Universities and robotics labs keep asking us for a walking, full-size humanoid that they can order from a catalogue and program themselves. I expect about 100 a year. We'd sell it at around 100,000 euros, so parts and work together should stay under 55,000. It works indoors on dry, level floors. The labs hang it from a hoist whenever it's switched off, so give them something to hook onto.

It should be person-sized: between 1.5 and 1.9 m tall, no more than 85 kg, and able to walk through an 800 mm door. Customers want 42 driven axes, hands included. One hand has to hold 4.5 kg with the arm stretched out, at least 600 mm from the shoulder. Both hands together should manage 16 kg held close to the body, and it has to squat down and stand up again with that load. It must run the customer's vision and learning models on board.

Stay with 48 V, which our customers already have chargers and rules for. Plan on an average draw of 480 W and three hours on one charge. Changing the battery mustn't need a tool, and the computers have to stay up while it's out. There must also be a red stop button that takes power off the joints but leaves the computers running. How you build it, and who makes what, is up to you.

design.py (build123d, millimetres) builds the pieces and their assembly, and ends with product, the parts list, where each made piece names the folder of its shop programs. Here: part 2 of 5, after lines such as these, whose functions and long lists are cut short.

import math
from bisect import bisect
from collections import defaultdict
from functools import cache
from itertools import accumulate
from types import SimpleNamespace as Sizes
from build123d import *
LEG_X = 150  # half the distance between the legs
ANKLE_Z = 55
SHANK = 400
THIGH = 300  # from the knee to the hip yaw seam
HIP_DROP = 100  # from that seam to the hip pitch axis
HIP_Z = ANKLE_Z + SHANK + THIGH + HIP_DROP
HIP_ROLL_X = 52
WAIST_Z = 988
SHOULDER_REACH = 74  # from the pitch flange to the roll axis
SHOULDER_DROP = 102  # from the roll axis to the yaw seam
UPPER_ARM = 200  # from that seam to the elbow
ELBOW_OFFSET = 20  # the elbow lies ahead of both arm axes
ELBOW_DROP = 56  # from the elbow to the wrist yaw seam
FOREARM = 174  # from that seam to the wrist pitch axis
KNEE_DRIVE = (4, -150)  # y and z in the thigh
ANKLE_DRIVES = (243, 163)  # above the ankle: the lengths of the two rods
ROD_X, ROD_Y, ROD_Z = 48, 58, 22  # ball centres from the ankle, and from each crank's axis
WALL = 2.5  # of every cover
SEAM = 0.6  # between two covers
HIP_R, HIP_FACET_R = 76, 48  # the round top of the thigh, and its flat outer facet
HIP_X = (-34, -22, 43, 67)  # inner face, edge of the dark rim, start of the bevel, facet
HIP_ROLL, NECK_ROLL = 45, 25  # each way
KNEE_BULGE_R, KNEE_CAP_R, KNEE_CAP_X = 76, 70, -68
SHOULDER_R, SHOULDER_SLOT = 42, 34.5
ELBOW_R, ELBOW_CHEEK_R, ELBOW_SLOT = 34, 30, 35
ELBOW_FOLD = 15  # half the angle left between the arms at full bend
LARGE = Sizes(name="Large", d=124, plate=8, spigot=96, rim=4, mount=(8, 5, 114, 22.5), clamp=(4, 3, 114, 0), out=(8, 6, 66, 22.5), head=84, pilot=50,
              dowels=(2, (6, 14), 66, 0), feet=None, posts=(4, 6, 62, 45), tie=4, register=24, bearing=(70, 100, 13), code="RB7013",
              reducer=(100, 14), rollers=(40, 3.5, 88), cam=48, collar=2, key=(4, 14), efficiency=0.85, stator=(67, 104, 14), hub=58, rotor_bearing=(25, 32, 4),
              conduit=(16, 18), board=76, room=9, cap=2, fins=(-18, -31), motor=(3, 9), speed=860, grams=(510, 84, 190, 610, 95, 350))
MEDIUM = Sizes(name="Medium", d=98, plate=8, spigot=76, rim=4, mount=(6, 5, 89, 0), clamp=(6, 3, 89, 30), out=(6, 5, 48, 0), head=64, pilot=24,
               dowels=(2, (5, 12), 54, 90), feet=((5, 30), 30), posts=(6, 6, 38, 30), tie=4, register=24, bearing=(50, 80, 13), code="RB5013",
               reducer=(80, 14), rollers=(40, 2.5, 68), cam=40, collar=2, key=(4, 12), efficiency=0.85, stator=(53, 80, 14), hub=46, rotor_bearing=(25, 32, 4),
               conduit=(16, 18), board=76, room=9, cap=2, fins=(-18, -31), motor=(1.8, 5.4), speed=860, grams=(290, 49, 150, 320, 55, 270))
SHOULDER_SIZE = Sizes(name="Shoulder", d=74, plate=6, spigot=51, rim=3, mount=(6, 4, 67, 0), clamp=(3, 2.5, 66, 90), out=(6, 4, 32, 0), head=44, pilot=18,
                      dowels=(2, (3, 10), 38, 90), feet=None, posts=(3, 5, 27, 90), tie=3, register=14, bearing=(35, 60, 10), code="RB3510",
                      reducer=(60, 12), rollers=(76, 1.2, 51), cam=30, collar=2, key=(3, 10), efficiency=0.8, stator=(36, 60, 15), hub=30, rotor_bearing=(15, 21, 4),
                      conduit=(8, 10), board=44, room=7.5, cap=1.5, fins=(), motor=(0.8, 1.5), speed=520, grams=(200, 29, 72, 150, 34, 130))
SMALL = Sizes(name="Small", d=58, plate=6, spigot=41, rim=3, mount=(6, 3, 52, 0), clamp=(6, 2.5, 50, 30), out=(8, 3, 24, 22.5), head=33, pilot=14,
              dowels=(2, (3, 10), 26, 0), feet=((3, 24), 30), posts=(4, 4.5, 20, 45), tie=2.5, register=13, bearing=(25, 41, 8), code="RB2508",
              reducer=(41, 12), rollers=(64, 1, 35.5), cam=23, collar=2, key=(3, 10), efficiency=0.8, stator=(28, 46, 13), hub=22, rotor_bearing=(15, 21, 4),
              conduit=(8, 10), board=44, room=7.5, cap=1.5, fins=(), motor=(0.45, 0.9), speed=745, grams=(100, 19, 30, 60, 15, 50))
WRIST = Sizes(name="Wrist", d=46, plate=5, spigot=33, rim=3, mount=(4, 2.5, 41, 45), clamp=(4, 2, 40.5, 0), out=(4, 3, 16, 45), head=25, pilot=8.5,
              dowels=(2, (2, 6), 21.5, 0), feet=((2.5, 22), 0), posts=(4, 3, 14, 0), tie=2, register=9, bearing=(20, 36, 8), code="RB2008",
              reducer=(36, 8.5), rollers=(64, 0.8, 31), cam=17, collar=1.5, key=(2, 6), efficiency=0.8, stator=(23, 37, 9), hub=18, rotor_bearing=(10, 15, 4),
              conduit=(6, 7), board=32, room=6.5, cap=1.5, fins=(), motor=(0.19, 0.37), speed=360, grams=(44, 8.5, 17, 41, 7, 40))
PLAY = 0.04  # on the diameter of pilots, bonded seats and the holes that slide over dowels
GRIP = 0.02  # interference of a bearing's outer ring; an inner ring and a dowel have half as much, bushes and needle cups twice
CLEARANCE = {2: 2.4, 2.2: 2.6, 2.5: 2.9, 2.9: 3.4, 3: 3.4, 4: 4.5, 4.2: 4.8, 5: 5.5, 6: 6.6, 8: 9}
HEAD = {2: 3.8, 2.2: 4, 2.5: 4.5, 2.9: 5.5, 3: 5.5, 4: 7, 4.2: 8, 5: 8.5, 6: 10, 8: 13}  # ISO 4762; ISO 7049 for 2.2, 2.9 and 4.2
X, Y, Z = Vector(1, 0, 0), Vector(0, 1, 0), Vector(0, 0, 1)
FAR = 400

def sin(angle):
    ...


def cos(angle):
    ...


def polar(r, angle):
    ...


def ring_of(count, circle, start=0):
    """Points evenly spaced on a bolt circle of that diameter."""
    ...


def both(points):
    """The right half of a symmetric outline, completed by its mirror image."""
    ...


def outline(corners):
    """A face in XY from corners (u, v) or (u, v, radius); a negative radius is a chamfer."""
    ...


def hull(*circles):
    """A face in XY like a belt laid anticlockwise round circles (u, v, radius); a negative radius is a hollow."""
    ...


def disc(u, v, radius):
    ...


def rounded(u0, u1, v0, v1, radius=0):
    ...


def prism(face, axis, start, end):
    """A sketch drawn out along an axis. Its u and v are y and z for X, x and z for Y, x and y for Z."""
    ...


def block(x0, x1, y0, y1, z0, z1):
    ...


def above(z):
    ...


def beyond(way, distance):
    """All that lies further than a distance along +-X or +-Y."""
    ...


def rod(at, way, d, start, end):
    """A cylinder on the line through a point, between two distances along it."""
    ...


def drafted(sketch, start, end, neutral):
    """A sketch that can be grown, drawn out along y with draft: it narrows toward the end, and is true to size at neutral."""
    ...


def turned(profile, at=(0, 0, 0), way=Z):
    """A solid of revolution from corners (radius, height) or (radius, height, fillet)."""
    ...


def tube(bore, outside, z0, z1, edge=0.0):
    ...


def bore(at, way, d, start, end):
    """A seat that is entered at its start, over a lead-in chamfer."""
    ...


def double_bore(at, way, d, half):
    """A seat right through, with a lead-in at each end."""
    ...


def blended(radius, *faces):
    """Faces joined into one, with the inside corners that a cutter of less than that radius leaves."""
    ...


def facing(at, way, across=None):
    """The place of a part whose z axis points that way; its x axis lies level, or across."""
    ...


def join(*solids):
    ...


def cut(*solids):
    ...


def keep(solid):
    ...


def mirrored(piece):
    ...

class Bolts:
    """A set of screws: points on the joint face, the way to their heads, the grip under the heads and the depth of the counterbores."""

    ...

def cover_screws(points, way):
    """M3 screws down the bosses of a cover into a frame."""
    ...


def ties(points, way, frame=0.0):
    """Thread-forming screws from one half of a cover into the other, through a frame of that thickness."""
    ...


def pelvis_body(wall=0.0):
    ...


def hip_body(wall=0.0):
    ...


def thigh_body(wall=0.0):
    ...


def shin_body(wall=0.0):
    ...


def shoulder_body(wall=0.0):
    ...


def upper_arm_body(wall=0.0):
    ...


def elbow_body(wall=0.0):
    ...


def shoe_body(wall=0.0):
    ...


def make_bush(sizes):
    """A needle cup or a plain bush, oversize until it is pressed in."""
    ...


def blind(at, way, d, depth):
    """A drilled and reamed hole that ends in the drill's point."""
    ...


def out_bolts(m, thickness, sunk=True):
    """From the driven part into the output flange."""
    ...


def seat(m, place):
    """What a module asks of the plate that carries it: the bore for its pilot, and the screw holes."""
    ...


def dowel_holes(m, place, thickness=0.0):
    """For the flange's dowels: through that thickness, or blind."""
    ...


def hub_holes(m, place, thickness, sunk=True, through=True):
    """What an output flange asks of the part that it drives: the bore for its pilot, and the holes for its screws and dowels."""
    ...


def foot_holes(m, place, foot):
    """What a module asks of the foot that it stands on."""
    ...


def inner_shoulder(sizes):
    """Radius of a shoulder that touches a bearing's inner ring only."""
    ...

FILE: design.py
def make_eccentric(m):
    """The reducer's input: two opposed cams in their roller cages, bonded to the rotor shaft with retaining compound."""
    bore, shoulder, rear = (m.rotor_bearing[0] + PLAY) / 2, inner_shoulder(m.rotor_bearing), m.ring_z + 0.2
    with BuildPart() as part:
        join(turned([(bore, m.disc_z), (shoulder, m.disc_z), (shoulder, m.disc_z - 0.4), (m.cam / 2, m.disc_z - 0.4, -0.4), (m.cam / 2, rear), (bore, rear)]))
    return part.part


# ---------------------------------------------------------------- foot and ankle; origin at the ankle
SOLE_T, FOOT_PLATE_T = 4, 13
FOOT_TOP = SOLE_T + FOOT_PLATE_T - ANKLE_Z
ARCH = (-10, 36, 7)  # from y, to y, depth in the plate
CROSS = (13.9, 17.4, 10)  # half sizes
LUG_T, LUG_Y = 12, 17.5
LUG_FLANK = [(-15, -13, -6.5), (-15, -19, -6.5), (-13, -29, 3), (-14, FOOT_TOP, 3)]  # x, z and radius, from the eye down; inside the shoe
PIVOT_D = 10
PIVOT_SEAT = PIVOT_D - 0.03
NEEDLE = (PIVOT_D + 0.02, 14, 10)  # BK1010, pressed to depth with a stepped mandrel; its closed end keeps dirt out and the pin in
NEEDLE_DEPTH = 8.4
PITCH_PIN, ROLL_PIN = 45, 20
PITCH_CUP_X = PITCH_PIN / 2 + 0.1 - NEEDLE_DEPTH
BALL_STAND = 11  # from a ball's centre to the face that its stud is screwed into
LUG_BOLTS = Bolts([(x, y, FOOT_TOP) for x in (-9.5, 9.5) for y in (-LUG_Y - LUG_T / 2, LUG_Y + LUG_T / 2)], -Z, 5, 6, 8)
POST_BOLTS = Bolts([(x, ROD_Y, FOOT_TOP) for x in (-17, 17)], -Z, 5, 6, 8)
SHOE_SCREWS = Bolts([(0, -92, FOOT_TOP), (-29, -64, FOOT_TOP), (29, -64, FOOT_TOP)], -Z, 2.9, 6, 8, "Tapping screw", 2.2)


def make_foot_plate():
    bottom = FOOT_TOP - FOOT_PLATE_T
    with BuildPart() as part:
        join(prism(hull((0, -143, 33), (21, -105, 20), (27, 57, 14), (-27, 57, 14), (-21, -105, 20)), Z, bottom, FOOT_TOP))
        cut(block(-50, 50, ARCH[0], ARCH[1], bottom, bottom + ARCH[2]))
        cut(prism(hull((0, -143, 27), (14, -114, 14), (-14, -114, 14)), Z, bottom + 4, FOOT_TOP))
        cut(prism(rounded(-20, 20, -82, -38, 7), Z, bottom + 4, FOOT_TOP))
        cut(*LUG_BOLTS.clearance(), *POST_BOLTS.clearance(), *SHOE_SCREWS.clearance())
    return part.part


def sole_holes():
    """For the key, under every screw of the foot."""
    return [rod((p.X, p.Y, 0), Z, 10, -1, SOLE_T + 1) for bolts in (LUG_BOLTS, POST_BOLTS, SHOE_SCREWS) for p in bolts.points]


def make_toe_sole():
    with BuildPart() as part:
        join(prism(hull((0, -146, 41), (20, -118, 26), (42, ARCH[0] - 6, 4), (-42, ARCH[0] - 6, 4), (-20, -118, 26)), Z, 0, SOLE_T))
        cut(*sole_holes())
    return part.part


def make_heel_sole():
    with BuildPart() as part:
        join(prism(outline(both([(45, ARCH[1] + 2, 4), (45, 76, 17)])), Z, 0, SOLE_T))
        cut(*sole_holes())
    return part.part


def make_shoe():
    """Origin on the floor."""
    lift = Pos(0, 0, ANKLE_Z)
    screws = SHOE_SCREWS.moved(lift)
    with BuildPart() as part:
        join(shoe_body())
        cut(shoe_body(WALL).cut(*screws.pillars()), *screws.tapped())
        cut(prism(rounded(-31, 31, -54, ROD_Y + 9, 6), Z, 30, 60), prism(rounded(-23.5, 23.5, -80, -40, 8), Z, 30, 60))  # the shin dips in here
        cut(prism(outline([(ARCH[0] - 10, 0), (ARCH[1] + 10, 0), (ARCH[1] - 6, 14, 6), (ARCH[0] + 6, 14, 6)]), X, -60, 60))
    return part.part


def make_ankle_lug():
    """One of the two that carry the roll pins; drawn as the rear one. With the toes up, the shin's fork passes its waist."""
    with BuildPart() as part:
        join(prism(hull((0, 0, 13), *both(LUG_FLANK)), Y, LUG_Y, LUG_Y + LUG_T))
        keep(above(FOOT_TOP))
        cut(bore((0, LUG_Y + LUG_T, 0), -Y, NEEDLE[1], 0, LUG_T + 1), *LUG_BOLTS.tapped())
    return part.part


def stud_thread(at, way):
    return Bolts([at], way, 8, 0, bite=1.25)


def make_heel_post():
    """The T that takes the lower ends of both rods."""
    end = ROD_X - BALL_STAND
    with BuildPart() as part:
        join(prism(outline(both([(23, FOOT_TOP), (21, ROD_Z - 8, 7), (end, ROD_Z - 8), (end, ROD_Z + 8)])), Y, ROD_Y - 8, ROD_Y + 8))
        cut(prism(outline(both([(11.5, FOOT_TOP - 1), (11.5, 10, 11)])), Y, 0, 80))
        cut(*POST_BOLTS.tapped(), *(hole for s in (1, -1) for hole in stud_thread((s * end, ROD_Y, ROD_Z), X * s).tapped()))
    return part.part


def make_ankle_cross():
    x, y, z = CROSS
    with BuildPart() as part:
        join(prism(outline(both([(9, -y), (9, -10, 4.5), (x, -10), (x, 10), (9, 10, 4.5), (9, y)])), Z, -z, z))
        cut(double_bore((0, 0, 0), X, PIVOT_SEAT, x), double_bore((0, 0, 0), Y, PIVOT_SEAT, y))
    return part.part


def make_needle_cup():
    """Open towards -z."""
    with BuildPart() as part:
        join(make_bush(NEEDLE), rod((0, 0, 0), Z, NEEDLE[1] - 1, NEEDLE_DEPTH, NEEDLE[2]))
    return part.part


def make_ball_stud():
    """Origin at the ball; the M8 stud points to +z."""
    with BuildPart() as part:
        join(Solid.make_sphere(7) & above(-5.5), rod((0, 0, 0), Z, 6, 0, 9), rod((0, 0, 0), Z, 11, 9, BALL_STAND), rod((0, 0, 0), Z, 8, BALL_STAND, BALL_STAND + 10))
        cut(prism(outline(ring_of(6, 4.6)), Z, -6, -2))
    return part.part


def make_ball_socket():
    with BuildPart() as part:
        join(rod((0, 0, 0), Z, 18 + 2 * GRIP, -2.5, 2.5))
        cut(Solid.make_sphere(7.04))
    return part.part


def make_ankle_rod(length, bow):
    """Flat, with an eye at each end and a flute in each face; the lower eye is at the origin and the bow points to +y."""
    eye, half, top = 12.5, 6.5, length - 40
    with BuildPart() as part:
        join(prism(hull((0, 0, eye), (half + 21, 32, -20), (bow - 10 + half, top, 10), (0, length, eye), (bow - half - 20.5, length - 33, -20), (-half - 19, 30, -20)), X, -3.5, 3.5))
        cut(*(double_bore((0, 0, z), X, 18, 3.5) for z in (0, length)))
        cut(*(prism(hull((1.5, 38, 3.2), (bow - 0.5, top - 8, 3.2)), X, *side) for side in ((-4, -2.3), (2.3, 4))))
    return part.part


def make_long_rod():
    return make_ankle_rod(ANKLE_DRIVES[0], 6)


def make_short_rod():
    return make_ankle_rod(ANKLE_DRIVES[1], 5)


ANKLE_MOUNT_X = 13
CRANK_R, CRANK_ANGLE = math.hypot(ROD_Y, ROD_Z), math.degrees(math.atan2(ROD_Z, ROD_Y))
CRANK_T = 11
CRANK_TIP = ROD_X - BALL_STAND - ANKLE_MOUNT_X


def make_ankle_crank():
    """In its module's frame, pointing to +y."""
    with BuildPart() as part:
        join(prism(hull((0, 0, 19), (0, CRANK_R, 8)), Z, SMALL.face, SMALL.face + CRANK_T))
        join(prism(hull((0, 24, 8), (0, CRANK_R, 8)), Z, SMALL.face + CRANK_T, CRANK_TIP - 3), rod((0, CRANK_R, 0), Z, 16, CRANK_TIP - 3, CRANK_TIP))
        cut(block(-20, 20, CRANK_R - 32, CRANK_R + 10, 0, SMALL.face + 6))  # a step that clears the thigh at full bend
        cut(*hub_holes(SMALL, Pos(), CRANK_T), *stud_thread((0, CRANK_R, CRANK_TIP), Z).tapped(CRANK_TIP))
    return part.part


# ---------------------------------------------------------------- shank and knee; origin at the knee
ANKLE_PLACES = [facing((s * ANKLE_MOUNT_X, 0, z - SHANK), X * s, Z * -s) for s, z in zip((1, -1), ANKLE_DRIVES)]
KNEE_BEARING = (20, 42, 15)  # 32004, a pair back to back
KNEE_HALF, FORK_IN, FORK_T = 20.5, 32, 8
KNEE_LEVER = polar(40, 104)  # the link's pin from the knee, and from the crank's axis
KNEE_NOSE, KNEE_STOP = 12, 3  # the radius round that pin; degrees past straight, where the nose meets its stop
KNEE_PIN_D, KNEE_PIN_STEM = 14, 12  # its journal, and the stem that is pressed in up to the shoulder
KNEE_PIN_SEAT = KNEE_PIN_STEM - 0.03
KNEE_BUSH = (KNEE_PIN_D + 0.03, 16, 8)
LINK_X = (21.5, 29.5)
CIRCLIP_X, CIRCLIP = LINK_X[1] + 0.2, (13.4, 1)  # DIN 471, 14 x 1: its groove and thickness
KNEE_CRANK_T, KNEE_MOUNT_X = 9, 3
CRANK_FACE = KNEE_MOUNT_X + LARGE.face + KNEE_CRANK_T
KNEE_PIN, CRANK_JOURNAL = (30, CIRCLIP_X - KNEE_HALF), CIRCLIP_X - CRANK_FACE  # lengths of stem and journal; the crank's pin is one with it
CIRCLIP_GROOVE, PIN_TIP, PIN_CHAMFER = CIRCLIP[1] + 0.1, 2, 0.3  # the groove's width; how far a pin runs on past its journal
# The tapered bearings are set with DIN 988 shims: the one between the cones is picked for a drag of 0.2 to 0.5 N m, the outer ones to fill the fork.
KNEE_SHIM, KNEE_SEAL = (KNEE_BEARING[0] + 0.1, 28, 0.5), (KNEE_BEARING[0] + 0.1, 41, 0.3)
SHANK_WAIST, SHANK_WEB, ANKLE_HALF = 12, 2.5, 24
SHIN_POINTS = [(-27, -75), (-9, -312)]
SHIN_SCREWS = [Bolts([(s * SHANK_WAIST, y, z) for y, z in SHIN_POINTS], X * s, 3, 3, kind="Button screw") for s in (1, -1)]


def shank_profile():
    upper, lower = (z - SHANK for z in ANKLE_DRIVES)
    return hull((0, 0, 27), (*KNEE_LEVER, KNEE_NOSE), (-24, -8, 11), (-29, -80, 11), (0, lower, 31.5), (-120, -380, -105), (0, -SHANK, 13),
                (130, -345, -115), (0.01, lower, 31.5), (0, upper, 31.5), (72, -72, -67))


def make_left_shank():
    """An I-beam with two drive seats, the knee's bearing housing and lever, and the ankle fork."""
    upper, lower = (z - SHANK for z in ANKLE_DRIVES)
    wide = ANKLE_MOUNT_X + SMALL.plate
    front_view = outline(both([(ANKLE_HALF, -SHANK - 20), (ANKLE_HALF, -356, 25), (SHANK_WAIST, -331, 25), (SHANK_WAIST, -296, 40), (wide, lower - 37, 30),
                               (wide, upper + 37, 30), (SHANK_WAIST, -96, 40), (SHANK_WAIST, -54, 25), (KNEE_HALF, -32, 20), (KNEE_HALF, 60)]))
    # Pockets with round corners
    pockets = [hull((-25, -36, 6), (-28, -58, 6), (-8, -64, 6), (-2, -36, 6)), hull((-29, -93, 6), (-27, -118, 6), (2, -116, 6), (-6, -86, 6)),
               hull((-19, -197, 6), (19, -197, 6)), hull((-13, -279, 6), (-9, -297, 6), (7, -297, 6), (12, -279, 6)), hull((-4, -327, 6), (-2, -350, 6), (3, -350, 6), (4, -327, 6))]
    with BuildPart() as part:
        join(prism(shank_profile(), X, -25, 25))
        keep(prism(front_view, Y, -60, 60))
        cut(prism(rounded(-14, 14, -SHANK - 30, 37 - SHANK, 6.5), Y, -40, 40), double_bore((0, 0, -SHANK), X, NEEDLE[1], ANKLE_HALF))
        cut(*(prism(pocket, X, *side) for pocket in pockets for side in ((-30, -SHANK_WEB), (SHANK_WEB, 30))), prism(pockets[2], X, -30, 30))
        for place in ANKLE_PLACES:
            cut(rod((0, 0, 0), Z, SMALL.d + 0.6, -50, 0).moved(place), *seat(SMALL, place))
        cut(*(bore(X * s * KNEE_HALF, -X * s, KNEE_BEARING[1] - GRIP, 0, KNEE_BEARING[2]) for s in (1, -1)), rod((0, 0, 0), X, KNEE_BEARING[1] - 4, -30, 30))
        cut(bore((KNEE_HALF, *KNEE_LEVER), -X, KNEE_PIN_SEAT, 0, 50), *(hole for screws in SHIN_SCREWS for hole in screws.tapped()))
    return part.part


def make_right_shank():
    return mirrored(make_left_shank())


def shin_rear():
    """All that lies behind the shin cover's rim; both ends slope, for draft."""
    rim = [(-52, 43.5), (-31.6, 42.5), (-36, 0), (-40.4, -40), (-40.4, -95), (-36.8, -157), (-32, -240), (-21, -325), (-18.8, -350), (-15, -378), (-13.4, -396.5), (-30, -397.5)]
    return prism(outline([(-52, 100), *rim, (-30, -450), (60, -450), (60, 100)]), X, -80, 80)


def shin_hollows():
    """All that the mould's core takes from the shin's body."""
    tabs = []
    for y, z in SHIN_POINTS:
        wedge = outline([(SHANK_WAIST + u, y + v) for u, v in ((0.15, 6), (-0.3, -40), (3.39, -40), (2.94, 6))])
        tab = prism(hull((y, z, 5), (y - 32, z, 7)), X, 0, 20) & prism(wedge, Z, z - 9, z + 9)
        tabs += [tab, tab.mirror(Plane.YZ)]
    notch = drafted(lambda more: rounded(-15 - more, 15 + more, -SHANK - 30, 38 - SHANK + more, 7), 40, -40, -24)
    return [[shin_rear().cut(*tabs)], [shin_body(WALL).cut(*tabs)], [notch]]


def make_shin_cover():
    """A shallow shield ahead of the shank, on four tabs."""
    with BuildPart() as part:
        join(shin_body())
        for hollows in shin_hollows():
            cut(*hollows)
        cut(*(hole for screws in SHIN_SCREWS for hole in screws.rods(CLEARANCE[3], -1, 4)))
    return part.part


def make_knee_axle():
    with BuildPart() as part:
        half, r = FORK_IN + FORK_T - 0.3, (KNEE_BEARING[0] + GRIP / 2) / 2
        join(turned([(0, -half), (r, -half, -0.8), (r, half, -0.8), (0, half)]))
        cut(*(hole for turn in (0, 180) for hole in HUB_SCREW.moved(Rot(turn, 0, 0)).tapped()))
    return part.part


HUB_SCREW = Bolts([(0, 0, FORK_IN + FORK_T - 0.3)], Z, 6, 5.3, 8)


def make_knee_hub():
    """The dark cap on each end of the axle; it draws the fork onto the spacers."""
    base = FORK_IN + FORK_T
    with BuildPart() as part:
        join(turned([(3.3, base), (19, base, -0.5), (19, base + 12, -1.5), (5.5, base + 12, -0.3), (5.5, base + 5), (3.3, base + 5)]))
    return part.part


def make_knee_spacer():
    with BuildPart() as part:
        join(tube(KNEE_SHIM[0], 25, KNEE_HALF + KNEE_SEAL[2], FORK_IN - KNEE_SHIM[2], 0.3))
    return part.part


def make_bearing_spacer():
    """Between the two inner rings: with its shim it takes the screws' force and sets the bearings' preload."""
    half = KNEE_HALF - KNEE_BEARING[2]
    with BuildPart() as part:
        join(tube(KNEE_SHIM[0], 25, KNEE_SHIM[2] - half, half, 0.3))
    return part.part


def journal_profile(length):
    """A pin for the link's eye, from its root at z = 0, with the groove for a circlip."""
    r, groove, end = KNEE_PIN_D / 2, length + CIRCLIP_GROOVE, length + PIN_TIP
    return [(r, 0), (r, length), (CIRCLIP[0] / 2, length), (CIRCLIP[0] / 2, groove), (r, groove), (r, end, -PIN_CHAMFER), (0, end)]


def make_knee_pin(stem, journal):
    """Pressed in on the bench, up to its shoulder at z = 0. The link slides on afterwards, and a circlip keeps it."""
    with BuildPart() as part:
        join(turned([(0, -stem), (KNEE_PIN_STEM / 2, -stem, -0.5), (KNEE_PIN_STEM / 2, 0), *journal_profile(journal)]))
    return part.part


def make_circlip():
    with BuildPart() as part:
        join(tube(CIRCLIP[0], CIRCLIP[0] + 4.2, 0, CIRCLIP[1]), prism(rounded(-4.5, 4.5, 7, 10.2, 1.5), Z, 0, CIRCLIP[1]))
        cut(block(-0.8, 0.8, 0, 12, -1, 2), *(rod((x, 8.6, 0), Z, 1.7, -1, 2) for x in (-2.6, 2.6)))
    return part.part


KNEE_SPAN = (KNEE_DRIVE[0], KNEE_DRIVE[1] + THIGH)


def make_knee_link():
    """Bowed forward to pass the axle; origin at its lower eye, in the middle of its thickness."""
    half = (LINK_X[1] - LINK_X[0]) / 2
    with BuildPart() as part:
        join(prism(hull((0, 0, 11.5), (26, 30, -22), (KNEE_SPAN[0] + 26, KNEE_SPAN[1] - 28, -21), (*KNEE_SPAN, 11.5), (KNEE_SPAN[0] - 28, KNEE_SPAN[1] - 26, -21), (-3, 45, 7)), X, -half, half))
        cut(*(double_bore((0, *at), X, KNEE_BUSH[1], half) for at in ((0, 0), KNEE_SPAN)))
    return part.part


CRANK_PIN_AT = Vector(0, math.hypot(*KNEE_LEVER), LARGE.face + KNEE_CRANK_T)


def make_knee_crank():
    """In one piece with its pin; in its module's frame, with the pin on +y."""
    with BuildPart() as part:
        join(prism(hull((0, 0, 42), (0, CRANK_PIN_AT.Y, KNEE_NOSE)), Z, LARGE.face, CRANK_PIN_AT.Z))
        cut(*hub_holes(LARGE, Pos(), KNEE_CRANK_T))
        join(turned([(0, 0), *journal_profile(CRANK_JOURNAL)], CRANK_PIN_AT))
    return part.part


# ---------------------------------------------------------------- thigh; origin on the hip yaw flange
HIP_YAW_PLACE = Pos(0, 0, -MEDIUM.face)
KNEE_PLACE = facing((KNEE_MOUNT_X, *KNEE_DRIVE), X, -Y)
THIGH_FOOT = 8
THIGH_TOP = MEDIUM.rear_z - MEDIUM.cap - MEDIUM.face
BRIDGE_Z = (-245, -219)
OUTER_FORK_BOLTS = Bolts([(FORK_IN, y, z) for y, z in ((-3, -91), (11, -91), (15, -225.5))], X, 6, 3.5, 5)
FORK_PIN, FORK_PIN_AT = (8, 20), (FORK_IN + FORK_T, 15, -238.5)  # takes the link's pull from the outer fork
CLIP_AT, CLIP_WAY = (6 - FORK_IN, 17, -263), Vector(0, -cos(50), -sin(50))  # grips the cable ahead of its loop round the knee
INNER_FORK_BOLTS = Bolts([(-FORK_IN, y, -232) for y in (-17, 0, 17)], -X, 6, 3.5, 5)
THIGH_EARS = [(-52, -97), (-54, -206)]
THIGH_TIES = [ties([(KNEE_MOUNT_X + LARGE.plate, y, z) for y, z in THIGH_EARS], -X, LARGE.plate),
              ties([(SEAM / 2, y, z) for y, z in ((-61, -18), (61, -18), (61, -58))], -X)]
KNEE_CAP_SCREWS = Bolts([(KNEE_CAP_X, KNEE_DRIVE[0] + y, KNEE_DRIVE[1] + z) for y, z in ring_of(3, 132, 90)], -X, 2.2, 2, 0, "Tapping screw", 2)


def make_left_thigh_frame():
    """A plate for the knee drive, under a foot for the yaw drive, with the bridges that carry the fork and the knee's stop."""
    y, z = KNEE_DRIVE
    top, (low, high) = THIGH_TOP - THIGH_FOOT, BRIDGE_Z
    foot = rounded(-50, 45, top, THIGH_TOP)
    plate = hull((y, z, 65), (45, top, 0), (-50, top, 0), (*THIGH_EARS[0], 7), (y - 0.01, z, 65), (*THIGH_EARS[1], 7), (-20, low + 6, 6), (20, low + 6, 6))
    stop = Vector(0, -THIGH) + Vector(KNEE_LEVER).rotate(Axis.Z, -KNEE_STOP) + Vector(polar(KNEE_NOSE + 5, 30))
    bridge = blended(5.5, rounded(-26, 26, low, high, 6), hull((stop.X, stop.Y, 5), (stop.X + 3, low + 7, 7)))
    with BuildPart() as part:
        join(prism(blended(5.5, plate, foot), X, KNEE_MOUNT_X, KNEE_MOUNT_X + LARGE.plate), prism(foot, X, -44, 44))
        join(prism(blended(5.5, rounded(-10, 18, top - 15, top + 7, 6), foot), X, KNEE_MOUNT_X, FORK_IN))
        join(prism(rounded(5, 25, low, high, 6), X, KNEE_MOUNT_X, FORK_IN), prism(bridge, X, -FORK_IN, KNEE_MOUNT_X))
        cut(*seat(LARGE, KNEE_PLACE), *foot_holes(MEDIUM, HIP_YAW_PLACE, THIGH_FOOT))
        cut(*OUTER_FORK_BOLTS.tapped(), *INNER_FORK_BOLTS.tapped(), *THIGH_TIES[0].rods(3.4, -1, 9), rod(FORK_PIN_AT, -X, FORK_PIN[0], 0, FORK_PIN[1] + 1))
    return part.part


def make_right_thigh_frame():
    return mirrored(make_left_thigh_frame())


def make_left_outer_fork():
    with BuildPart() as part:
        join(prism(hull((0, -THIGH, 21), (13, -236, 12), (11, -93, 9.5), (-3, -93, 9.5), (-12, -232, 12)), X, FORK_IN, FORK_IN + FORK_T))
        cut(prism(hull((0, -205, 12), (3, -116, 9)), X, 0, 50), rod((0, 0, -THIGH), X, KNEE_BEARING[0] + PLAY, 0, 50), *OUTER_FORK_BOLTS.clearance())
        cut(rod(FORK_PIN_AT, -X, FORK_PIN[0], -1, FORK_T + 1))
    return part.part


def make_right_outer_fork():
    return mirrored(make_left_outer_fork())


def make_inner_fork():
    with BuildPart() as part:
        join(prism(hull((0, -THIGH, 21), (17, -230, 9), (-17, -230, 9)), X, -FORK_IN - FORK_T, -FORK_IN))
        cut(rod((0, 0, -THIGH), X, KNEE_BEARING[0] + PLAY, -50, 0), *INNER_FORK_BOLTS.clearance())
    return part.part


def make_cable_clip():
    with BuildPart() as part:
        join(rod((0, 0, 0), Z, 8, -2, 2), block(-6, -3, -4, 4, -2, 2))
        cut(rod((0, 0, 0), Z, 5.2, -3, 3))
    return part.part


def vent(way, x, z, columns, rows, pitch, d):
    """A staggered field of round holes with its corners left out, through the front or the rear of a cover."""
    spots = [(x + (i - (columns - 1) / 2) * pitch * 0.8, z + (j - (rows - 1) / 2 + (i % 2 - 0.5) / 2) * pitch) for i in range(columns) for j in range(rows)
             if not (i in (0, columns - 1) and j in (0, rows - 1))]
    return [rod((u, 0, v), way, d, 40, 100) for u, v in spots]


def thigh_openings():
    return [rod((0, 0, 0), Z, MEDIUM.head + 3, -6, 1), rod((0, 0, -THIGH), X, 39, -60, 60)]


def make_left_inner_thigh_cover():  # parts from the outer half along the middle of the thigh
    centre = (0, *KNEE_DRIVE)
    pads = KNEE_CAP_SCREWS.rods(6.4, -8, 1)
    with BuildPart() as part:
        join(thigh_body())
        keep(beyond(-X, SEAM / 2))
        cut(thigh_body(WALL).cut(*THIGH_TIES[0].bosses(LARGE.plate + 3), *THIGH_TIES[1].bosses(), *pads))
        join(*THIGH_TIES[0].rods(7, LARGE.plate, LARGE.plate + 5))
        cut(*thigh_openings(), rod(centre, -X, LARGE.d + 1, 55, 80), *KNEE_CAP_SCREWS.tapped())
        cut(*THIGH_TIES[0].rods(3.4, 0, 20), *THIGH_TIES[0].rods(6.2, THIGH_TIES[0].grip, 170), *THIGH_TIES[1].clearance())
        cut(*vent(-Y, -19, -110, 4, 8, 7, 3.6), *vent(Y, -23, -140, 6, 16, 8, 4.4))
    return part.part


def make_right_inner_thigh_cover():
    return mirrored(make_left_inner_thigh_cover())


def make_left_outer_thigh_cover():
    with BuildPart() as part:
        join(thigh_body())
        keep(beyond(X, SEAM / 2))
        cut(thigh_body(WALL).cut(*(pillar for screws in THIGH_TIES for pillar in screws.pillars())))
        cut(*thigh_openings(), *(hole for screws in THIGH_TIES for hole in screws.tapped()))
    return part.part


def make_right_outer_thigh_cover():
    return mirrored(make_left_outer_thigh_cover())


def make_knee_drive_cap():
    with BuildPart() as part:
        join(turned([(0, -KNEE_CAP_X), (KNEE_CAP_R, -KNEE_CAP_X), (KNEE_CAP_R, 2 - KNEE_CAP_X, -0.8), (8, 2 - KNEE_CAP_X), (8, 1.6 - KNEE_CAP_X), (0, 1.6 - KNEE_CAP_X)], (0, *KNEE_DRIVE), -X))
        for d, high in ((LARGE.d, 2.5), (LARGE.d / 2, 4)):  # a spigot and a rib
            join(tube(d - 4, d, -KNEE_CAP_X - high, -KNEE_CAP_X).moved(facing((0, *KNEE_DRIVE), -X)))
        cut(*KNEE_CAP_SCREWS.clearance())
    return part.part


# ---------------------------------------------------------------- hip; origin where the pitch axis crosses the leg's
HIP_MOUNT_X = -26
HIP_PITCH_PLACE = facing((HIP_MOUNT_X, 0, 0), -X, Y)
HIP_FOOT = 10
HIP_FOOT_PLACE = Pos(0, 0, -HIP_DROP) * HIP_YAW_PLACE
HIP_COVER_SCREWS = Bolts([(HIP_MOUNT_X, y, -60) for y in (-52, 52)], -X, 2.9, 5, 3.5, "Tapping screw", 2.2)
HIP_ROOT = [(HIP_MOUNT_X, 80), (HIP_MOUNT_X, -70, 30), (HIP_MOUNT_X + 2, HIP_FOOT - HIP_DROP, 8.5), (40, HIP_FOOT - HIP_DROP)]  # x and z of the bracket's inside


def hip_plate(grow=0.0):
    return hull((0, 0, 65 + grow), (-52, -62, 8 + grow), (-30, -HIP_DROP + 4, 4 + grow), (30, -HIP_DROP + 4, 4 + grow), (52, -62, 8 + grow))

def hip_foot_bolts():
    """Five of the yaw flange's six: the plate stands over the other."""
    bolts = out_bolts(MEDIUM, HIP_FOOT, False).moved(HIP_FOOT_PLACE)
    bolts.points = [p for p in bolts.points if p.X > HIP_MOUNT_X + HEAD[bolts.size]]
    return bolts


def make_hip_bracket():
    """Carries the pitch drive and stands on the yaw flange. Under the drive the plate swells into its foot, over a wide root radius."""
    with BuildPart() as part:
        join(prism(hip_plate(), X, HIP_MOUNT_X - LARGE.plate, 33))
        cut(prism(outline([*HIP_ROOT, (40, 80)]), Y, -80, 80))
        cut(*seat(LARGE, HIP_PITCH_PLACE), *HIP_COVER_SCREWS.clearance())
        cut(bore((0, 0, -HIP_DROP), Z, MEDIUM.pilot, 0, HIP_FOOT + 1), *hip_foot_bolts().clearance(), *dowel_holes(MEDIUM, HIP_FOOT_PLACE, HIP_FOOT))
    return part.part


def hip_rim_room(gap):
    """The dark rim's share of the thigh's top."""
    return block(-FAR, HIP_X[1] + gap, -FAR, FAR, -86 - gap, FAR)


def make_left_hip_cover():
    with BuildPart() as part:
        join(hip_body())
        cut(hip_body(WALL).cut(*HIP_COVER_SCREWS.pillars()), hip_rim_room(0), block(-FAR, HIP_X[1], -60, 60, -FAR, 0))
        join(*HIP_COVER_SCREWS.rods(7, -6, 0))
        cut(*HIP_COVER_SCREWS.tapped(), *vent(Y, 6, -14, 4, 14, 8, 4.4))
    return part.part


def make_right_hip_cover():
    return mirrored(make_left_hip_cover())


def make_hip_rim():
    """Bonded to the hip cover, round the bracket."""
    with BuildPart() as part:
        join(hip_body())
        keep(hip_rim_room(0))
        cut(hip_body(WALL), prism(hip_plate(0.6), X, -60, 0))
    return part.part


# ---------------------------------------------------------------- hip yoke and pelvis
ROLL_MOUNT_Y = 50
HIP_ROLL_PLACE = facing((0, ROLL_MOUNT_Y, 0), Y)  # the yoke's origin is on the roll axis
YOKE_IN, YOKE_T = ROLL_MOUNT_Y + MEDIUM.face, 12
YOKE_X = LEG_X + HIP_MOUNT_X - LARGE.face - HIP_ROLL_X
YOKE_PITCH_PLACE = Pos(LEG_X - HIP_ROLL_X, 0, 0) * HIP_PITCH_PLACE * Rot(0, 0, 90)
YOKE_HALF = 42
IDLER = (25, 37, 7)  # 6805
YOKE_ARM_BOLTS = Bolts([(YOKE_X - YOKE_T / 2, -YOKE_IN, z) for z in (-28, 0, 28)], -Y, 5, 7, 5.5)


def yoke_arm():
    return hull((0, 0, 33), (YOKE_X - 22, 10 - YOKE_HALF, 10), (YOKE_X, -YOKE_HALF, 0), (YOKE_X, YOKE_HALF, 0), (YOKE_X - 22, YOKE_HALF - 10, 10))


def make_hip_yoke():
    with BuildPart() as part:
        join(prism(yoke_arm(), Y, YOKE_IN, YOKE_IN + YOKE_T), block(YOKE_X - YOKE_T, YOKE_X, -YOKE_IN, YOKE_IN, -YOKE_HALF, YOKE_HALF))
        cut(*hub_holes(MEDIUM, HIP_ROLL_PLACE, YOKE_T), *hub_holes(LARGE, YOKE_PITCH_PLACE, YOKE_T), *YOKE_ARM_BOLTS.tapped())
        cut(prism(hull((0, 0, 6), (-34, 0, 6)), X, 0, YOKE_X))  # the cable's way into the pitch drive
    return part.part


def make_yoke_arm():
    """Closes the yoke in front, on a ball bearing."""
    with BuildPart() as part:
        join(prism(yoke_arm(), Y, -YOKE_IN - YOKE_T, -YOKE_IN))
        cut(rod((0, 0, 0), -Y, IDLER[1] - GRIP, 0, YOKE_IN + IDLER[2]), rod((0, 0, 0), -Y, IDLER[1] - 4, 0, 90), *YOKE_ARM_BOLTS.clearance())
    return part.part


WAIST_PLACE = Pos(0, 0, WAIST_Z - MEDIUM.face) * Rot(0, 0, 180)
PELVIS_SEAT = (WAIST_Z - MEDIUM.face + MEDIUM.rear_z - MEDIUM.cap, 9)  # top and thickness
SHELF_BOLTS, PELVIS_BOLTS = (Bolts([(x, way.Y * ROLL_MOUNT_Y, z) for x, z in ((-33, 908.5), (0, 894), (33, 908.5))], way, 5, MEDIUM.plate) for way in (Y, -Y))
PELVIS_PLATE_R, PELVIS_EDGE_Y = 22, ROLL_MOUNT_Y + MEDIUM.plate / 2
PELVIS_SCREWS = [Bolts([(x, -PELVIS_EDGE_Y, HIP_Z - PELVIS_PLATE_R) for x in (-9, 9)], -Z, 3, 4),
                 cover_screws([(x, ROLL_MOUNT_Y + MEDIUM.plate, 905) for x in (-14, 14)], Y)]
PELVIS_TIES = ties([(x, -SEAM / 2, 977) for x in (-55, 55)], Y)
IMU_BOLTS = Bolts([(x, -ROLL_MOUNT_Y, HIP_Z + 22) for x in (-14, 14)], -Y, 3, MEDIUM.plate)


def make_pelvis_frame():
    """Two rings for the hip roll drives."""
    top, r = PELVIS_SEAT[0], 50.5
    rings = hull((HIP_ROLL_X, HIP_Z, r), (44, top - 4.5, 6), (-44, top - 4.5, 6), (-HIP_ROLL_X, HIP_Z, r))
    with BuildPart() as part:
        join(prism(rings, Y, ROLL_MOUNT_Y, ROLL_MOUNT_Y + MEDIUM.plate))
        for s in (1, -1):
            cut(*seat(MEDIUM, Pos(s * HIP_ROLL_X, 0, HIP_Z) * HIP_ROLL_PLACE * Rot(0, 0, 90)))
        cut(*SHELF_BOLTS.clearance(), *PELVIS_SCREWS[1].tapped(MEDIUM.plate + 0.5))
    return part.part


def make_pelvis_shelf():
    """The seat of the waist drive, on a rib from the frame to the front plate; the leg cables drop through its slot."""
    top, thick = PELVIS_SEAT
    with BuildPart() as part:
        join(prism(rounded(-44, 44, -ROLL_MOUNT_Y, ROLL_MOUNT_Y, 6), Z, top - thick, top), block(-7, 7, -ROLL_MOUNT_Y, ROLL_MOUNT_Y, 888, top - thick))
        cut(*foot_holes(MEDIUM, WAIST_PLACE, thick), *PELVIS_BOLTS.tapped(), *SHELF_BOLTS.tapped())
        cut(prism(hull((0, 0, 11), (0, -22, 11)), Z, 880, top + 1))
    return part.part


def make_pelvis_plate():
    """In front: carries the journals of the two yoke arms and the inertial unit."""
    front = ROLL_MOUNT_Y + MEDIUM.plate
    with BuildPart() as part:
        join(prism(hull((HIP_ROLL_X, HIP_Z, PELVIS_PLATE_R), (33, PELVIS_SEAT[0] - 4.5, 6), (-33, PELVIS_SEAT[0] - 4.5, 6), (-HIP_ROLL_X, HIP_Z, PELVIS_PLATE_R)), Y, -front, -ROLL_MOUNT_Y))
        for s in (1, -1):
            at = (s * HIP_ROLL_X, 0, HIP_Z)
            join(rod(at, -Y, IDLER[0] + 4, front, YOKE_IN), rod(at, -Y, IDLER[0] + GRIP / 2, YOKE_IN, YOKE_IN + IDLER[2]))
            cut(rod(at, -Y, 16, 0, 90))
        cut(*PELVIS_BOLTS.clearance(), *IMU_BOLTS.clearance(), *PELVIS_SCREWS[0].tapped())
    return part.part


def make_imu():
    with BuildPart() as part:
        join(prism(rounded(-19, 19, HIP_Z - 2, HIP_Z + 28, 3), Y, -ROLL_MOUNT_Y, 16 - ROLL_MOUNT_Y))
        cut(*IMU_BOLTS.tapped())
    return part.part


def pelvis_cover(way, pillars, lugs, holes):
    """A shield with half of the roof; the sides are open for the yokes, and arched for the hips at full roll."""
    arch = prism(hull((0, 0, HIP_R + 1), (0, -40, HIP_R + 1)), X, LEG_X + HIP_X[0] - HIP_ROLL_X - 1, 200)
    arch = arch.moved(Pos(HIP_ROLL_X, 0, HIP_Z) * Rot(0, -HIP_ROLL, 0))
    with BuildPart() as part:
        join(pelvis_body())
        keep(beyond(way, SEAM / 2))
        cut(pelvis_body(WALL).cut(*pillars), prism(rounded(-75, 75, 700, 947, 14), X, -FAR, FAR), rod((0, 0, 0), Z, MEDIUM.head + 4, 970, 1000))
        cut(arch, arch.mirror(Plane.YZ))
        for lug in lugs:
            join(lug)
        cut(*holes)
    return part.part


def make_front_pelvis_cover():
    """Screwed from below, through a tongue."""
    screws, z = PELVIS_SCREWS[0], HIP_Z - PELVIS_PLATE_R
    tongue = prism(rounded(-15, 15, -120, 1 - ROLL_MOUNT_Y, 4), Z, z - screws.grip, z) & pelvis_body(WALL / 2)
    return pelvis_cover(-Y, PELVIS_TIES.pillars(), [tongue], PELVIS_TIES.tapped() + screws.clearance())


def make_rear_pelvis_cover():
    """Screwed from behind in two wells, so that it comes off with the torso in place"""
    screws = PELVIS_SCREWS[1]
    return pelvis_cover(Y, PELVIS_TIES.bosses() + screws.bosses(), [], PELVIS_TIES.clearance() + screws.clearance())


# ---------------------------------------------------------------- shoulder; origin on the roll axis, x along the pitch axis
SHOULDER_PITCH_PLACE = facing((-SHOULDER_REACH - SHOULDER_SIZE.face, 0, 0), X)
SHOULDER_MOUNT_Y = 28
SHOULDER_ROLL_PLACE = facing((0, SHOULDER_MOUNT_Y, 0), Y)
SHOULDER_NECK_R, SHOULDER_BACK = 25, 48
FORK_Y = SHOULDER_MOUNT_Y + SHOULDER_SIZE.face
ARM_YAW_PLACE = Pos(0, 0, -SMALL.face)  # the upper arm's origin is on the yaw flange
ARM_FOOT, FORK_FOOT, FORK_TAB, FORK_HALF = 7, 9, 9, 20
SHOULDER_SCREWS = cover_screws([(x, FORK_Y, -66) for x in (-12, 12)], Y)
ARM_COUPLER = (16, 15)  # diameter and height of the plug that stands on the fork's foot
SHOULDER_TIES = ties([(x, -SEAM / 2, -82) for x in (-26, 26)], Y)


def neck_bolts():
    """Of the shoulder bracket, at the bottom of deep counterbores."""
    bolts = out_bolts(SHOULDER_SIZE, 14).moved(SHOULDER_PITCH_PLACE * Rot(0, 0, 90))
    bolts.sink = 45
    return bolts


def make_shoulder_bracket():
    """A round neck on the pitch flange, coped to the roll drive, which hangs on the ring behind it."""
    m, r, rear = SHOULDER_SIZE, SHOULDER_NECK_R, SHOULDER_MOUNT_Y + SHOULDER_SIZE.plate
    with BuildPart() as part:
        join(rod((0, 0, 0), X, 2 * r, -SHOULDER_REACH, -SHOULDER_BACK), prism(hull((0, 0, r), (SHOULDER_MOUNT_Y, -r, 0), (SHOULDER_MOUNT_Y, r, 0)), X, -SHOULDER_BACK, 0))
        cut(rod((0, 0, 0), Y, m.d + 1, -40, SHOULDER_MOUNT_Y))
        join(prism(hull((0, 0, m.ring_r), (-SHOULDER_BACK, r, 0), (-SHOULDER_BACK, -r, 0)), Y, SHOULDER_MOUNT_Y, rear))
        cut(*seat(m, SHOULDER_ROLL_PLACE * Rot(0, 0, 90)), *neck_bolts().clearance(), bore((0, 0, 0), X, m.pilot, -SHOULDER_REACH, -30))
        cut(prism(cable_slot(3.5), Y, -30, 0), *dowel_holes(m, SHOULDER_PITCH_PLACE * Rot(0, 0, 90)))
    return part.part


def cable_slot(half):
    """The cable's way from the neck's bore to the roll drive."""
    return hull((-63, 0, half), (-20, 0, half))


def make_slot_grommet():
    with BuildPart() as part:
        join(prism(cable_slot(3.48), Y, 0.5 - SHOULDER_NECK_R, -SHOULDER_SIZE.pilot / 2))
        cut(prism(cable_slot(2.3), Y, -30, 0), beyond(X, -42))
    return part.part


def make_shoulder_fork():
    """From the roll flange down to the yaw flange. Its tab, which carries the whole arm, has no hole below the flange."""
    foot, rear = FORK_FOOT - SHOULDER_DROP, FORK_Y + FORK_TAB
    side = [(-17, -SHOULDER_DROP), (30, -SHOULDER_DROP, 3), (30, -84, 8), (FORK_Y, -74, 8), (FORK_Y, -60, 8), (rear, -40.5, 20), (rear, -30), (FORK_Y, -30),
            (FORK_Y, -44, 5.5), (20, -44, 4), (20, foot, 5.5), (-17, foot)]
    with BuildPart() as part:
        join(prism(blended(6.5, disc(0, 0, 23), rounded(-FORK_HALF, FORK_HALF, -30, 0)), Y, FORK_Y, rear), prism(outline(side), X, -FORK_HALF, FORK_HALF))
        cut(*hub_holes(SHOULDER_SIZE, SHOULDER_ROLL_PLACE, FORK_TAB), *SHOULDER_SCREWS.tapped())
        cut(*hub_holes(SMALL, Pos(0, 0, -SHOULDER_DROP) * ARM_YAW_PLACE, FORK_FOOT, False))
    return part.part


def make_arm_coupler():
    """The arm's lead parts here: its socket is bonded in the fork's foot, and the shoulder's plug stands on it."""
    d, high = ARM_COUPLER
    with BuildPart() as part:
        join(turned([(0, -6), ((SMALL.pilot - PLAY) / 2, -6, -0.4), ((SMALL.pilot - PLAY) / 2, 0), (d / 2, 0), (d / 2, high - 5), (4, high), (0, high)]))
    return part.part


def shoulder_cover(way, bosses, holes, cap_r):
    with BuildPart() as part:
        join(shoulder_body())
        keep(beyond(way, SEAM / 2))
        cut(shoulder_body(WALL).cut(*bosses), *holes)
        cut(prism(rounded(-SHOULDER_SLOT, SHOULDER_SLOT, -48, 60, 10), X, -60, 60), rod((0, 0, 0), way, 2 * cap_r + 0.6, 47.8, 60))
    return part.part


SHOULDER_CAP_R = (31, 12)  # front, rear


def make_front_shoulder_cover():
    return shoulder_cover(-Y, SHOULDER_TIES.pillars(), SHOULDER_TIES.tapped(), SHOULDER_CAP_R[0])


def make_rear_shoulder_cover():
    return shoulder_cover(Y, SHOULDER_TIES.bosses() + SHOULDER_SCREWS.bosses(), SHOULDER_TIES.clearance() + SHOULDER_SCREWS.clearance(), SHOULDER_CAP_R[1])


def make_trim_cap(radius):
    """Stuck over a joint's axis with adhesive film, so that it can be peeled off."""
    with BuildPart() as part:
        join(turned([(0, 0), (radius, 0), (radius, 1.5, -0.5), (0, 1.5)]))
    return part.part


def make_arm_ring():
    """The black band under the shoulder; it is bonded to the yaw drive, and both covers close round it."""
    seat, hole = SMALL.d / 2 + 0.1, SMALL.head / 2 + 2
    with BuildPart() as part:
        join(turned([(seat, -13), (seat + 2.4, -13), (34, -8), (34, -3), (37, -3), (37, -0.3), (hole, -0.3), (hole, -2), (seat - 2, -2), (seat - 2, -SMALL.face), (seat, -SMALL.face)]))
    return part.part


# ---------------------------------------------------------------- upper arm and elbow
ELBOW_MOUNT_X = 23
ELBOW_AT = (0, -ELBOW_OFFSET, -UPPER_ARM)
ELBOW_PLACE = facing((ELBOW_MOUNT_X, 0, 0), X)  # the elbow's origin is on its axis
ELBOW_SEAT = Pos(ELBOW_AT) * ELBOW_PLACE * Rot(0, 0, -30)  # turned for its plug
UPPER_ARM_TOP = SMALL.rear_z - SMALL.cap - SMALL.face
SADDLE_Z = 16  # above the elbow's axis: where the spar ends behind the drive
UPPER_ARM_TIES = ties([(12, -12, z) for z in (-92, -128)], Y, 24)  # screwed from behind
WRIST_YAW_PLACE = Pos(0, 0, -WRIST.face)  # the forearm's origin is on the yaw flange
WRIST_FOOT = 6
ELBOW_FLANGE_X = ELBOW_MOUNT_X + SMALL.face
ELBOW_PLATE, ELBOW_RIB_X, ELBOW_FOOT, ELBOW_HALF = (35.4, 40.5), 43.2, 8, 13.5
ELBOW_STEPS = ((39, -38.5), (37, -43), (33.5, -48), (29, -ELBOW_DROP))  # x and z: the bracket follows its cover down to the foot
ELBOW_SCREWS = cover_screws([(ELBOW_STEPS[0][0], y, -35) for y in (14, 26)], X)
WRIST_COUPLER = (10, 9.5, 6)  # diameter and height of the plug that stands on the bracket's foot, and the height of its outlet
ELBOW_TIES = ties([(SEAM / 2, y, z) for y, z in ((42, -47), (-3, -49))], -X)
ELBOW_CAP_R = 21


def make_upper_arm_frame():
    """A spar from the back of the yaw drive to the ring of the elbow drive. It keeps its depth down to a saddle round that drive."""
    top, (_, y, z) = UPPER_ARM_TOP - ARM_FOOT, ELBOW_AT
    foot = rounded(-27, 27, top, UPPER_ARM_TOP)
    side = hull((y, z, SMALL.ring_r), (14.6, z + 12.6, -6.5), (11, z + 56, 1), (11, top + 1, 1), (-11, top + 1, 1), (-27, z + 44.8, -15))
    with BuildPart() as part:
        join(prism(blended(6.5, side, foot), X, 5, ELBOW_MOUNT_X + SMALL.plate), prism(foot, X, -18, 5))
        cut(rod(ELBOW_AT, X, SMALL.d + 0.6, 0, ELBOW_MOUNT_X), block(0, ELBOW_MOUNT_X, -60, 60, z - 40, z + SADDLE_Z), block(0, ELBOW_MOUNT_X, -60, y, z, z + 40))
        cut(block(19, 40, -60, 60, -140, 0))
        join(block(-26, 26, -17, -9, top, UPPER_ARM_TOP))  # for the drive's dowels
        cut(*seat(SMALL, ELBOW_SEAT), *foot_holes(SMALL, ARM_YAW_PLACE, ARM_FOOT), *UPPER_ARM_TIES.rods(3.4, -1, 25))
    return part.part


def make_left_upper_arm_frame():
    return make_upper_arm_frame()


def make_right_upper_arm_frame():
    return mirrored(make_upper_arm_frame())


def upper_arm_cover(way, bosses, holes):
    """The halves part on the arm's axis, and lower down on the elbow's."""
    gap = way.Y * SEAM / 2
    half = prism(outline([(gap, 10), (gap, -140), (gap - ELBOW_OFFSET, -172), (gap - ELBOW_OFFSET, -260), (way.Y * 90, -260), (way.Y * 90, 10)]), X, -60, 60)
    with BuildPart() as part:
        join(upper_arm_body())
        keep(half)
        cut(upper_arm_body(WALL).cut(*bosses), *holes)
    return part.part


def make_left_front_arm_cover():
    return upper_arm_cover(-Y, UPPER_ARM_TIES.pillars(), UPPER_ARM_TIES.tapped())


def make_right_front_arm_cover():
    return mirrored(make_left_front_arm_cover())


def make_left_rear_arm_cover():
    """Its wall is eased where it slides past the elbow drive's plug"""
    eased = block(ELBOW_MOUNT_X + SMALL.rear_z - 0.3, 0, -ELBOW_OFFSET, 4, 15 - UPPER_ARM, 34 - UPPER_ARM)
    return upper_arm_cover(Y, UPPER_ARM_TIES.bosses(24), [*UPPER_ARM_TIES.clearance(), eased])


def make_right_rear_arm_cover():
    return mirrored(make_left_rear_arm_cover())


def make_left_elbow_bracket():
    """From the elbow flange round the barrel to the wrist yaw flange. A rib stiffens it from the hub to the barrel's edge."""
    inner, outer = ELBOW_PLATE
    y0, y1 = ELBOW_OFFSET - ELBOW_HALF, ELBOW_OFFSET + ELBOW_HALF
    plate = hull((0, 0, 17), (y0 + 1, -26.5, 3), (y1 - 9, -24.5, 5))
    side = hull((0, 0, 17), (y0 - 6.5, -35, -6.5), (y0, -ELBOW_DROP, 0), (y1, -ELBOW_DROP, 0), (y1, -22, 0))
    with BuildPart() as part:
        join(*(block(12, x, y0, y1, z, -22) for x, z in ELBOW_STEPS), block(-ELBOW_HALF, 12, y0, y1, -ELBOW_DROP, ELBOW_FOOT - ELBOW_DROP))
        cut(rod((0, 0, 0), X, 2 * ELBOW_R + 2, 0, inner))
        join(rod((0, 0, 0), X, 34, ELBOW_FLANGE_X, inner), prism(plate, X, inner, outer), *(prism(side, X, inner, x) & above(z) for x, z in ELBOW_STEPS if x > inner))
        join((prism(plate, X, outer, ELBOW_RIB_X) & block(0, 50, -3, 50, -50, -4)).cut(rod((0, 0, 0), X, 31, 0, 50)))
        cut(*hub_holes(SMALL, ELBOW_PLACE, outer - ELBOW_FLANGE_X), *ELBOW_SCREWS.tapped())
        cut(turned([(0, 0), (SMALL.pilot / 2 + 1.4, 0), (SMALL.pilot / 2, 1.4), (0, 1.4)], X * outer, -X))  # the cable leaves over this edge
        cut(*hub_holes(WRIST, Pos(0, ELBOW_OFFSET, -ELBOW_DROP) * WRIST_YAW_PLACE, ELBOW_FOOT, False))
    return part.part


def make_wrist_coupler():
    """The forearm's lead parts here: its socket is bonded in the bracket's foot, and the elbow's angled plug stands on it."""
    d, high, outlet = WRIST_COUPLER
    with BuildPart() as part:
        join(turned([(0, -5), ((WRIST.pilot - PLAY) / 2, -5, -0.4), ((WRIST.pilot - PLAY) / 2, 0), (d / 2, 0), (d / 2, high, 1.5), (0, high)]), rod((0, 0, outlet), -Y, 5, 0, 7))
    return part.part


def make_right_elbow_bracket():
    return mirrored(make_left_elbow_bracket())


def elbow_cover(way, bosses, holes):
    """A cheek, and half of the socket that the upper arm's barrel turns in."""
    fold = 80 * sin(ELBOW_FOLD), 80 * cos(ELBOW_FOLD)
    sweep = prism(outline([(1, 0), (1 - fold[0], -fold[1]), (-80, -fold[1]), (-80, 60), (80, 60), (80, -22), (30, -16)]), X, -ELBOW_SLOT, ELBOW_SLOT)
    with BuildPart() as part:
        join(elbow_body())
        keep(beyond(way, SEAM / 2))
        cut(elbow_body(WALL).cut(*bosses), *holes)
        cut(sweep, rod((0, 0, 0), X, 2 * ELBOW_R + 1.6, -ELBOW_SLOT, ELBOW_SLOT), rod((0, 0, 0), way, 2 * ELBOW_CAP_R + 0.6, 47.8, 60))
    return part.part


def make_left_inner_elbow_cover():
    return elbow_cover(-X, ELBOW_TIES.bosses(), ELBOW_TIES.clearance())


def make_right_inner_elbow_cover():
    return mirrored(make_left_inner_elbow_cover())


def make_left_outer_elbow_cover():
    return elbow_cover(X, ELBOW_TIES.pillars() + ELBOW_SCREWS.bosses(), ELBOW_TIES.tapped() + ELBOW_SCREWS.clearance())


def make_right_outer_elbow_cover():
    return mirrored(make_left_outer_elbow_cover())


# ---------------------------------------------------------------- forearm and wrist
WRIST_SPAN = 54  # from the pitch drive down to the pitch axis: the length of the link
WRIST_FORK, WRIST_CRANK = 24, 16
WRIST_PITCH = (-45, 60)
LEVER_PLACE = Rot(-sum(WRIST_PITCH) / 2, 0, 0)  # crank and lever lie square to the link in the middle of the range
WRIST_PITCH_PLACE = facing((WRIST_FORK, 0, WRIST_SPAN - FOREARM), X)
FOREARM_TOP = WRIST.rear_z - WRIST.cap - WRIST.face
FOREARM_BLOCK = (-96, -80)
STRAP_X, STRAP_Z = (-29.5, -24.5), sum(FOREARM_BLOCK) / 2
STRAP_BOLTS = Bolts([(STRAP_X[1], 0, STRAP_Z + z) for z in (-4, 4)], -X, 3, 2, 3.5)
STRAP_PIN, STRAP_PINS = (4, 12), [Vector(STRAP_X[0], y, STRAP_Z) for y in (-5.5, 5.5)]  # flush with the strap; they keep it from turning
FOREARM_TIES = ties([(0, -9, z) for z in (-72, -88)], Y, 18)
WRIST_BUSH, STRAP_BUSH, LINK_BUSH = (14.04, 16, 5), (6.03, 8, 6), (7.03, 9, 4)
LINK_PIN, LINK_PIN_SEAT = (7, 6, 4.8, LINK_BUSH[2] + 0.2, 1.2), 5.97
GIMBAL_HALF, WRIST_MOUNT_Y = 23.7, 21
WRIST_ROLL_PLACE = facing((0, WRIST_MOUNT_Y, 0), Y)  # the hand yoke's origin is on the roll axis
CRANK_X = (WRIST_FORK + WRIST.face, WRIST_FORK + WRIST.face + 5)
LEVER_BOLTS = Bolts([(GIMBAL_HALF, 0, z) for z in (-3.4, 3.4)], X, 2.5, 8, 4)
LEVER_PIN, LEVER_PINS = (3, 16), [Vector(GIMBAL_HALF, y, 0) for y in (-4.5, 4.5)]  # these carry the torque; both their holes are blind
CUFF_Z = (-42, -28)
SENSOR_BOLTS = Bolts([(x, y, CUFF_Z[0]) for x, y in ring_of(4, 31.5, 45)], Z, 4, CUFF_Z[1] - CUFF_Z[0] - 4, 4.5)  # the bolt circle of ISO 9409-1-31.5-4-M5, in M4
GUARD_Y = -28.5
GUARD_SCREWS = Bolts([(x, GUARD_Y, -35) for x in (-5, 5)], -Y, 2.5, 2, 4)


def make_forearm_frame():
    """Carries the pitch drive across the arm and the outer bush of the gimbal."""
    top, (low, high), centre = FOREARM_TOP - WRIST_FOOT, FOREARM_BLOCK, WRIST_SPAN - FOREARM
    foot = rounded(-18, 18, top, FOREARM_TOP)
    side = hull((0, -FOREARM, 10.5), (0, centre, WRIST.ring_r), (15.5, centre + 27, -6.5), (8, high - 1, 1), (-8, high - 1, 1), (-15.5, centre + 27, -6.5), (-0.01, centre, WRIST.ring_r))
    with BuildPart() as part:
        join(prism(side, X, WRIST_FORK, WRIST_FORK + WRIST.plate), block(STRAP_X[1], WRIST_FORK, -9, 9, low, high))
        join(prism(blended(6.5, rounded(-9, 9, high, top + 1), foot), X, -9, 9), prism(foot, X, -18, 18), block(-23.5, 23.5, -4, 4, top, FOREARM_TOP))
        cut(*seat(WRIST, WRIST_PITCH_PLACE), *foot_holes(WRIST, WRIST_YAW_PLACE, WRIST_FOOT), rod((0, 0, -FOREARM), X, WRIST_BUSH[1], 0, 40))
        cut(*STRAP_BOLTS.tapped(), *(blind(p, X, *STRAP_PIN) for p in STRAP_PINS), *FOREARM_TIES.rods(3.4, -1, 19))
    return part.part


def make_wrist_strap():
    """The inner side of the wrist's fork."""
    with BuildPart() as part:
        join(prism(hull((0, -FOREARM, 5.5), (0, STRAP_Z, 9)), X, *STRAP_X))
        cut(rod((0, 0, -FOREARM), X, 6, -40, 0), *STRAP_BOLTS.clearance(), *(rod(p, X, STRAP_PIN[0] + PLAY, -1, 10) for p in STRAP_PINS))
    return part.part


def make_wrist_crank():
    """In its module's frame, pointing to +y."""
    thick = CRANK_X[1] - CRANK_X[0]
    with BuildPart() as part:
        join(prism(hull((0, 0, 13.5), (0, WRIST_CRANK, 6)), Z, WRIST.face, WRIST.face + thick))
        cut(*hub_holes(WRIST, Pos(), thick), rod((0, WRIST_CRANK, 0), Z, LINK_PIN_SEAT, 0, 20))
    return part.part
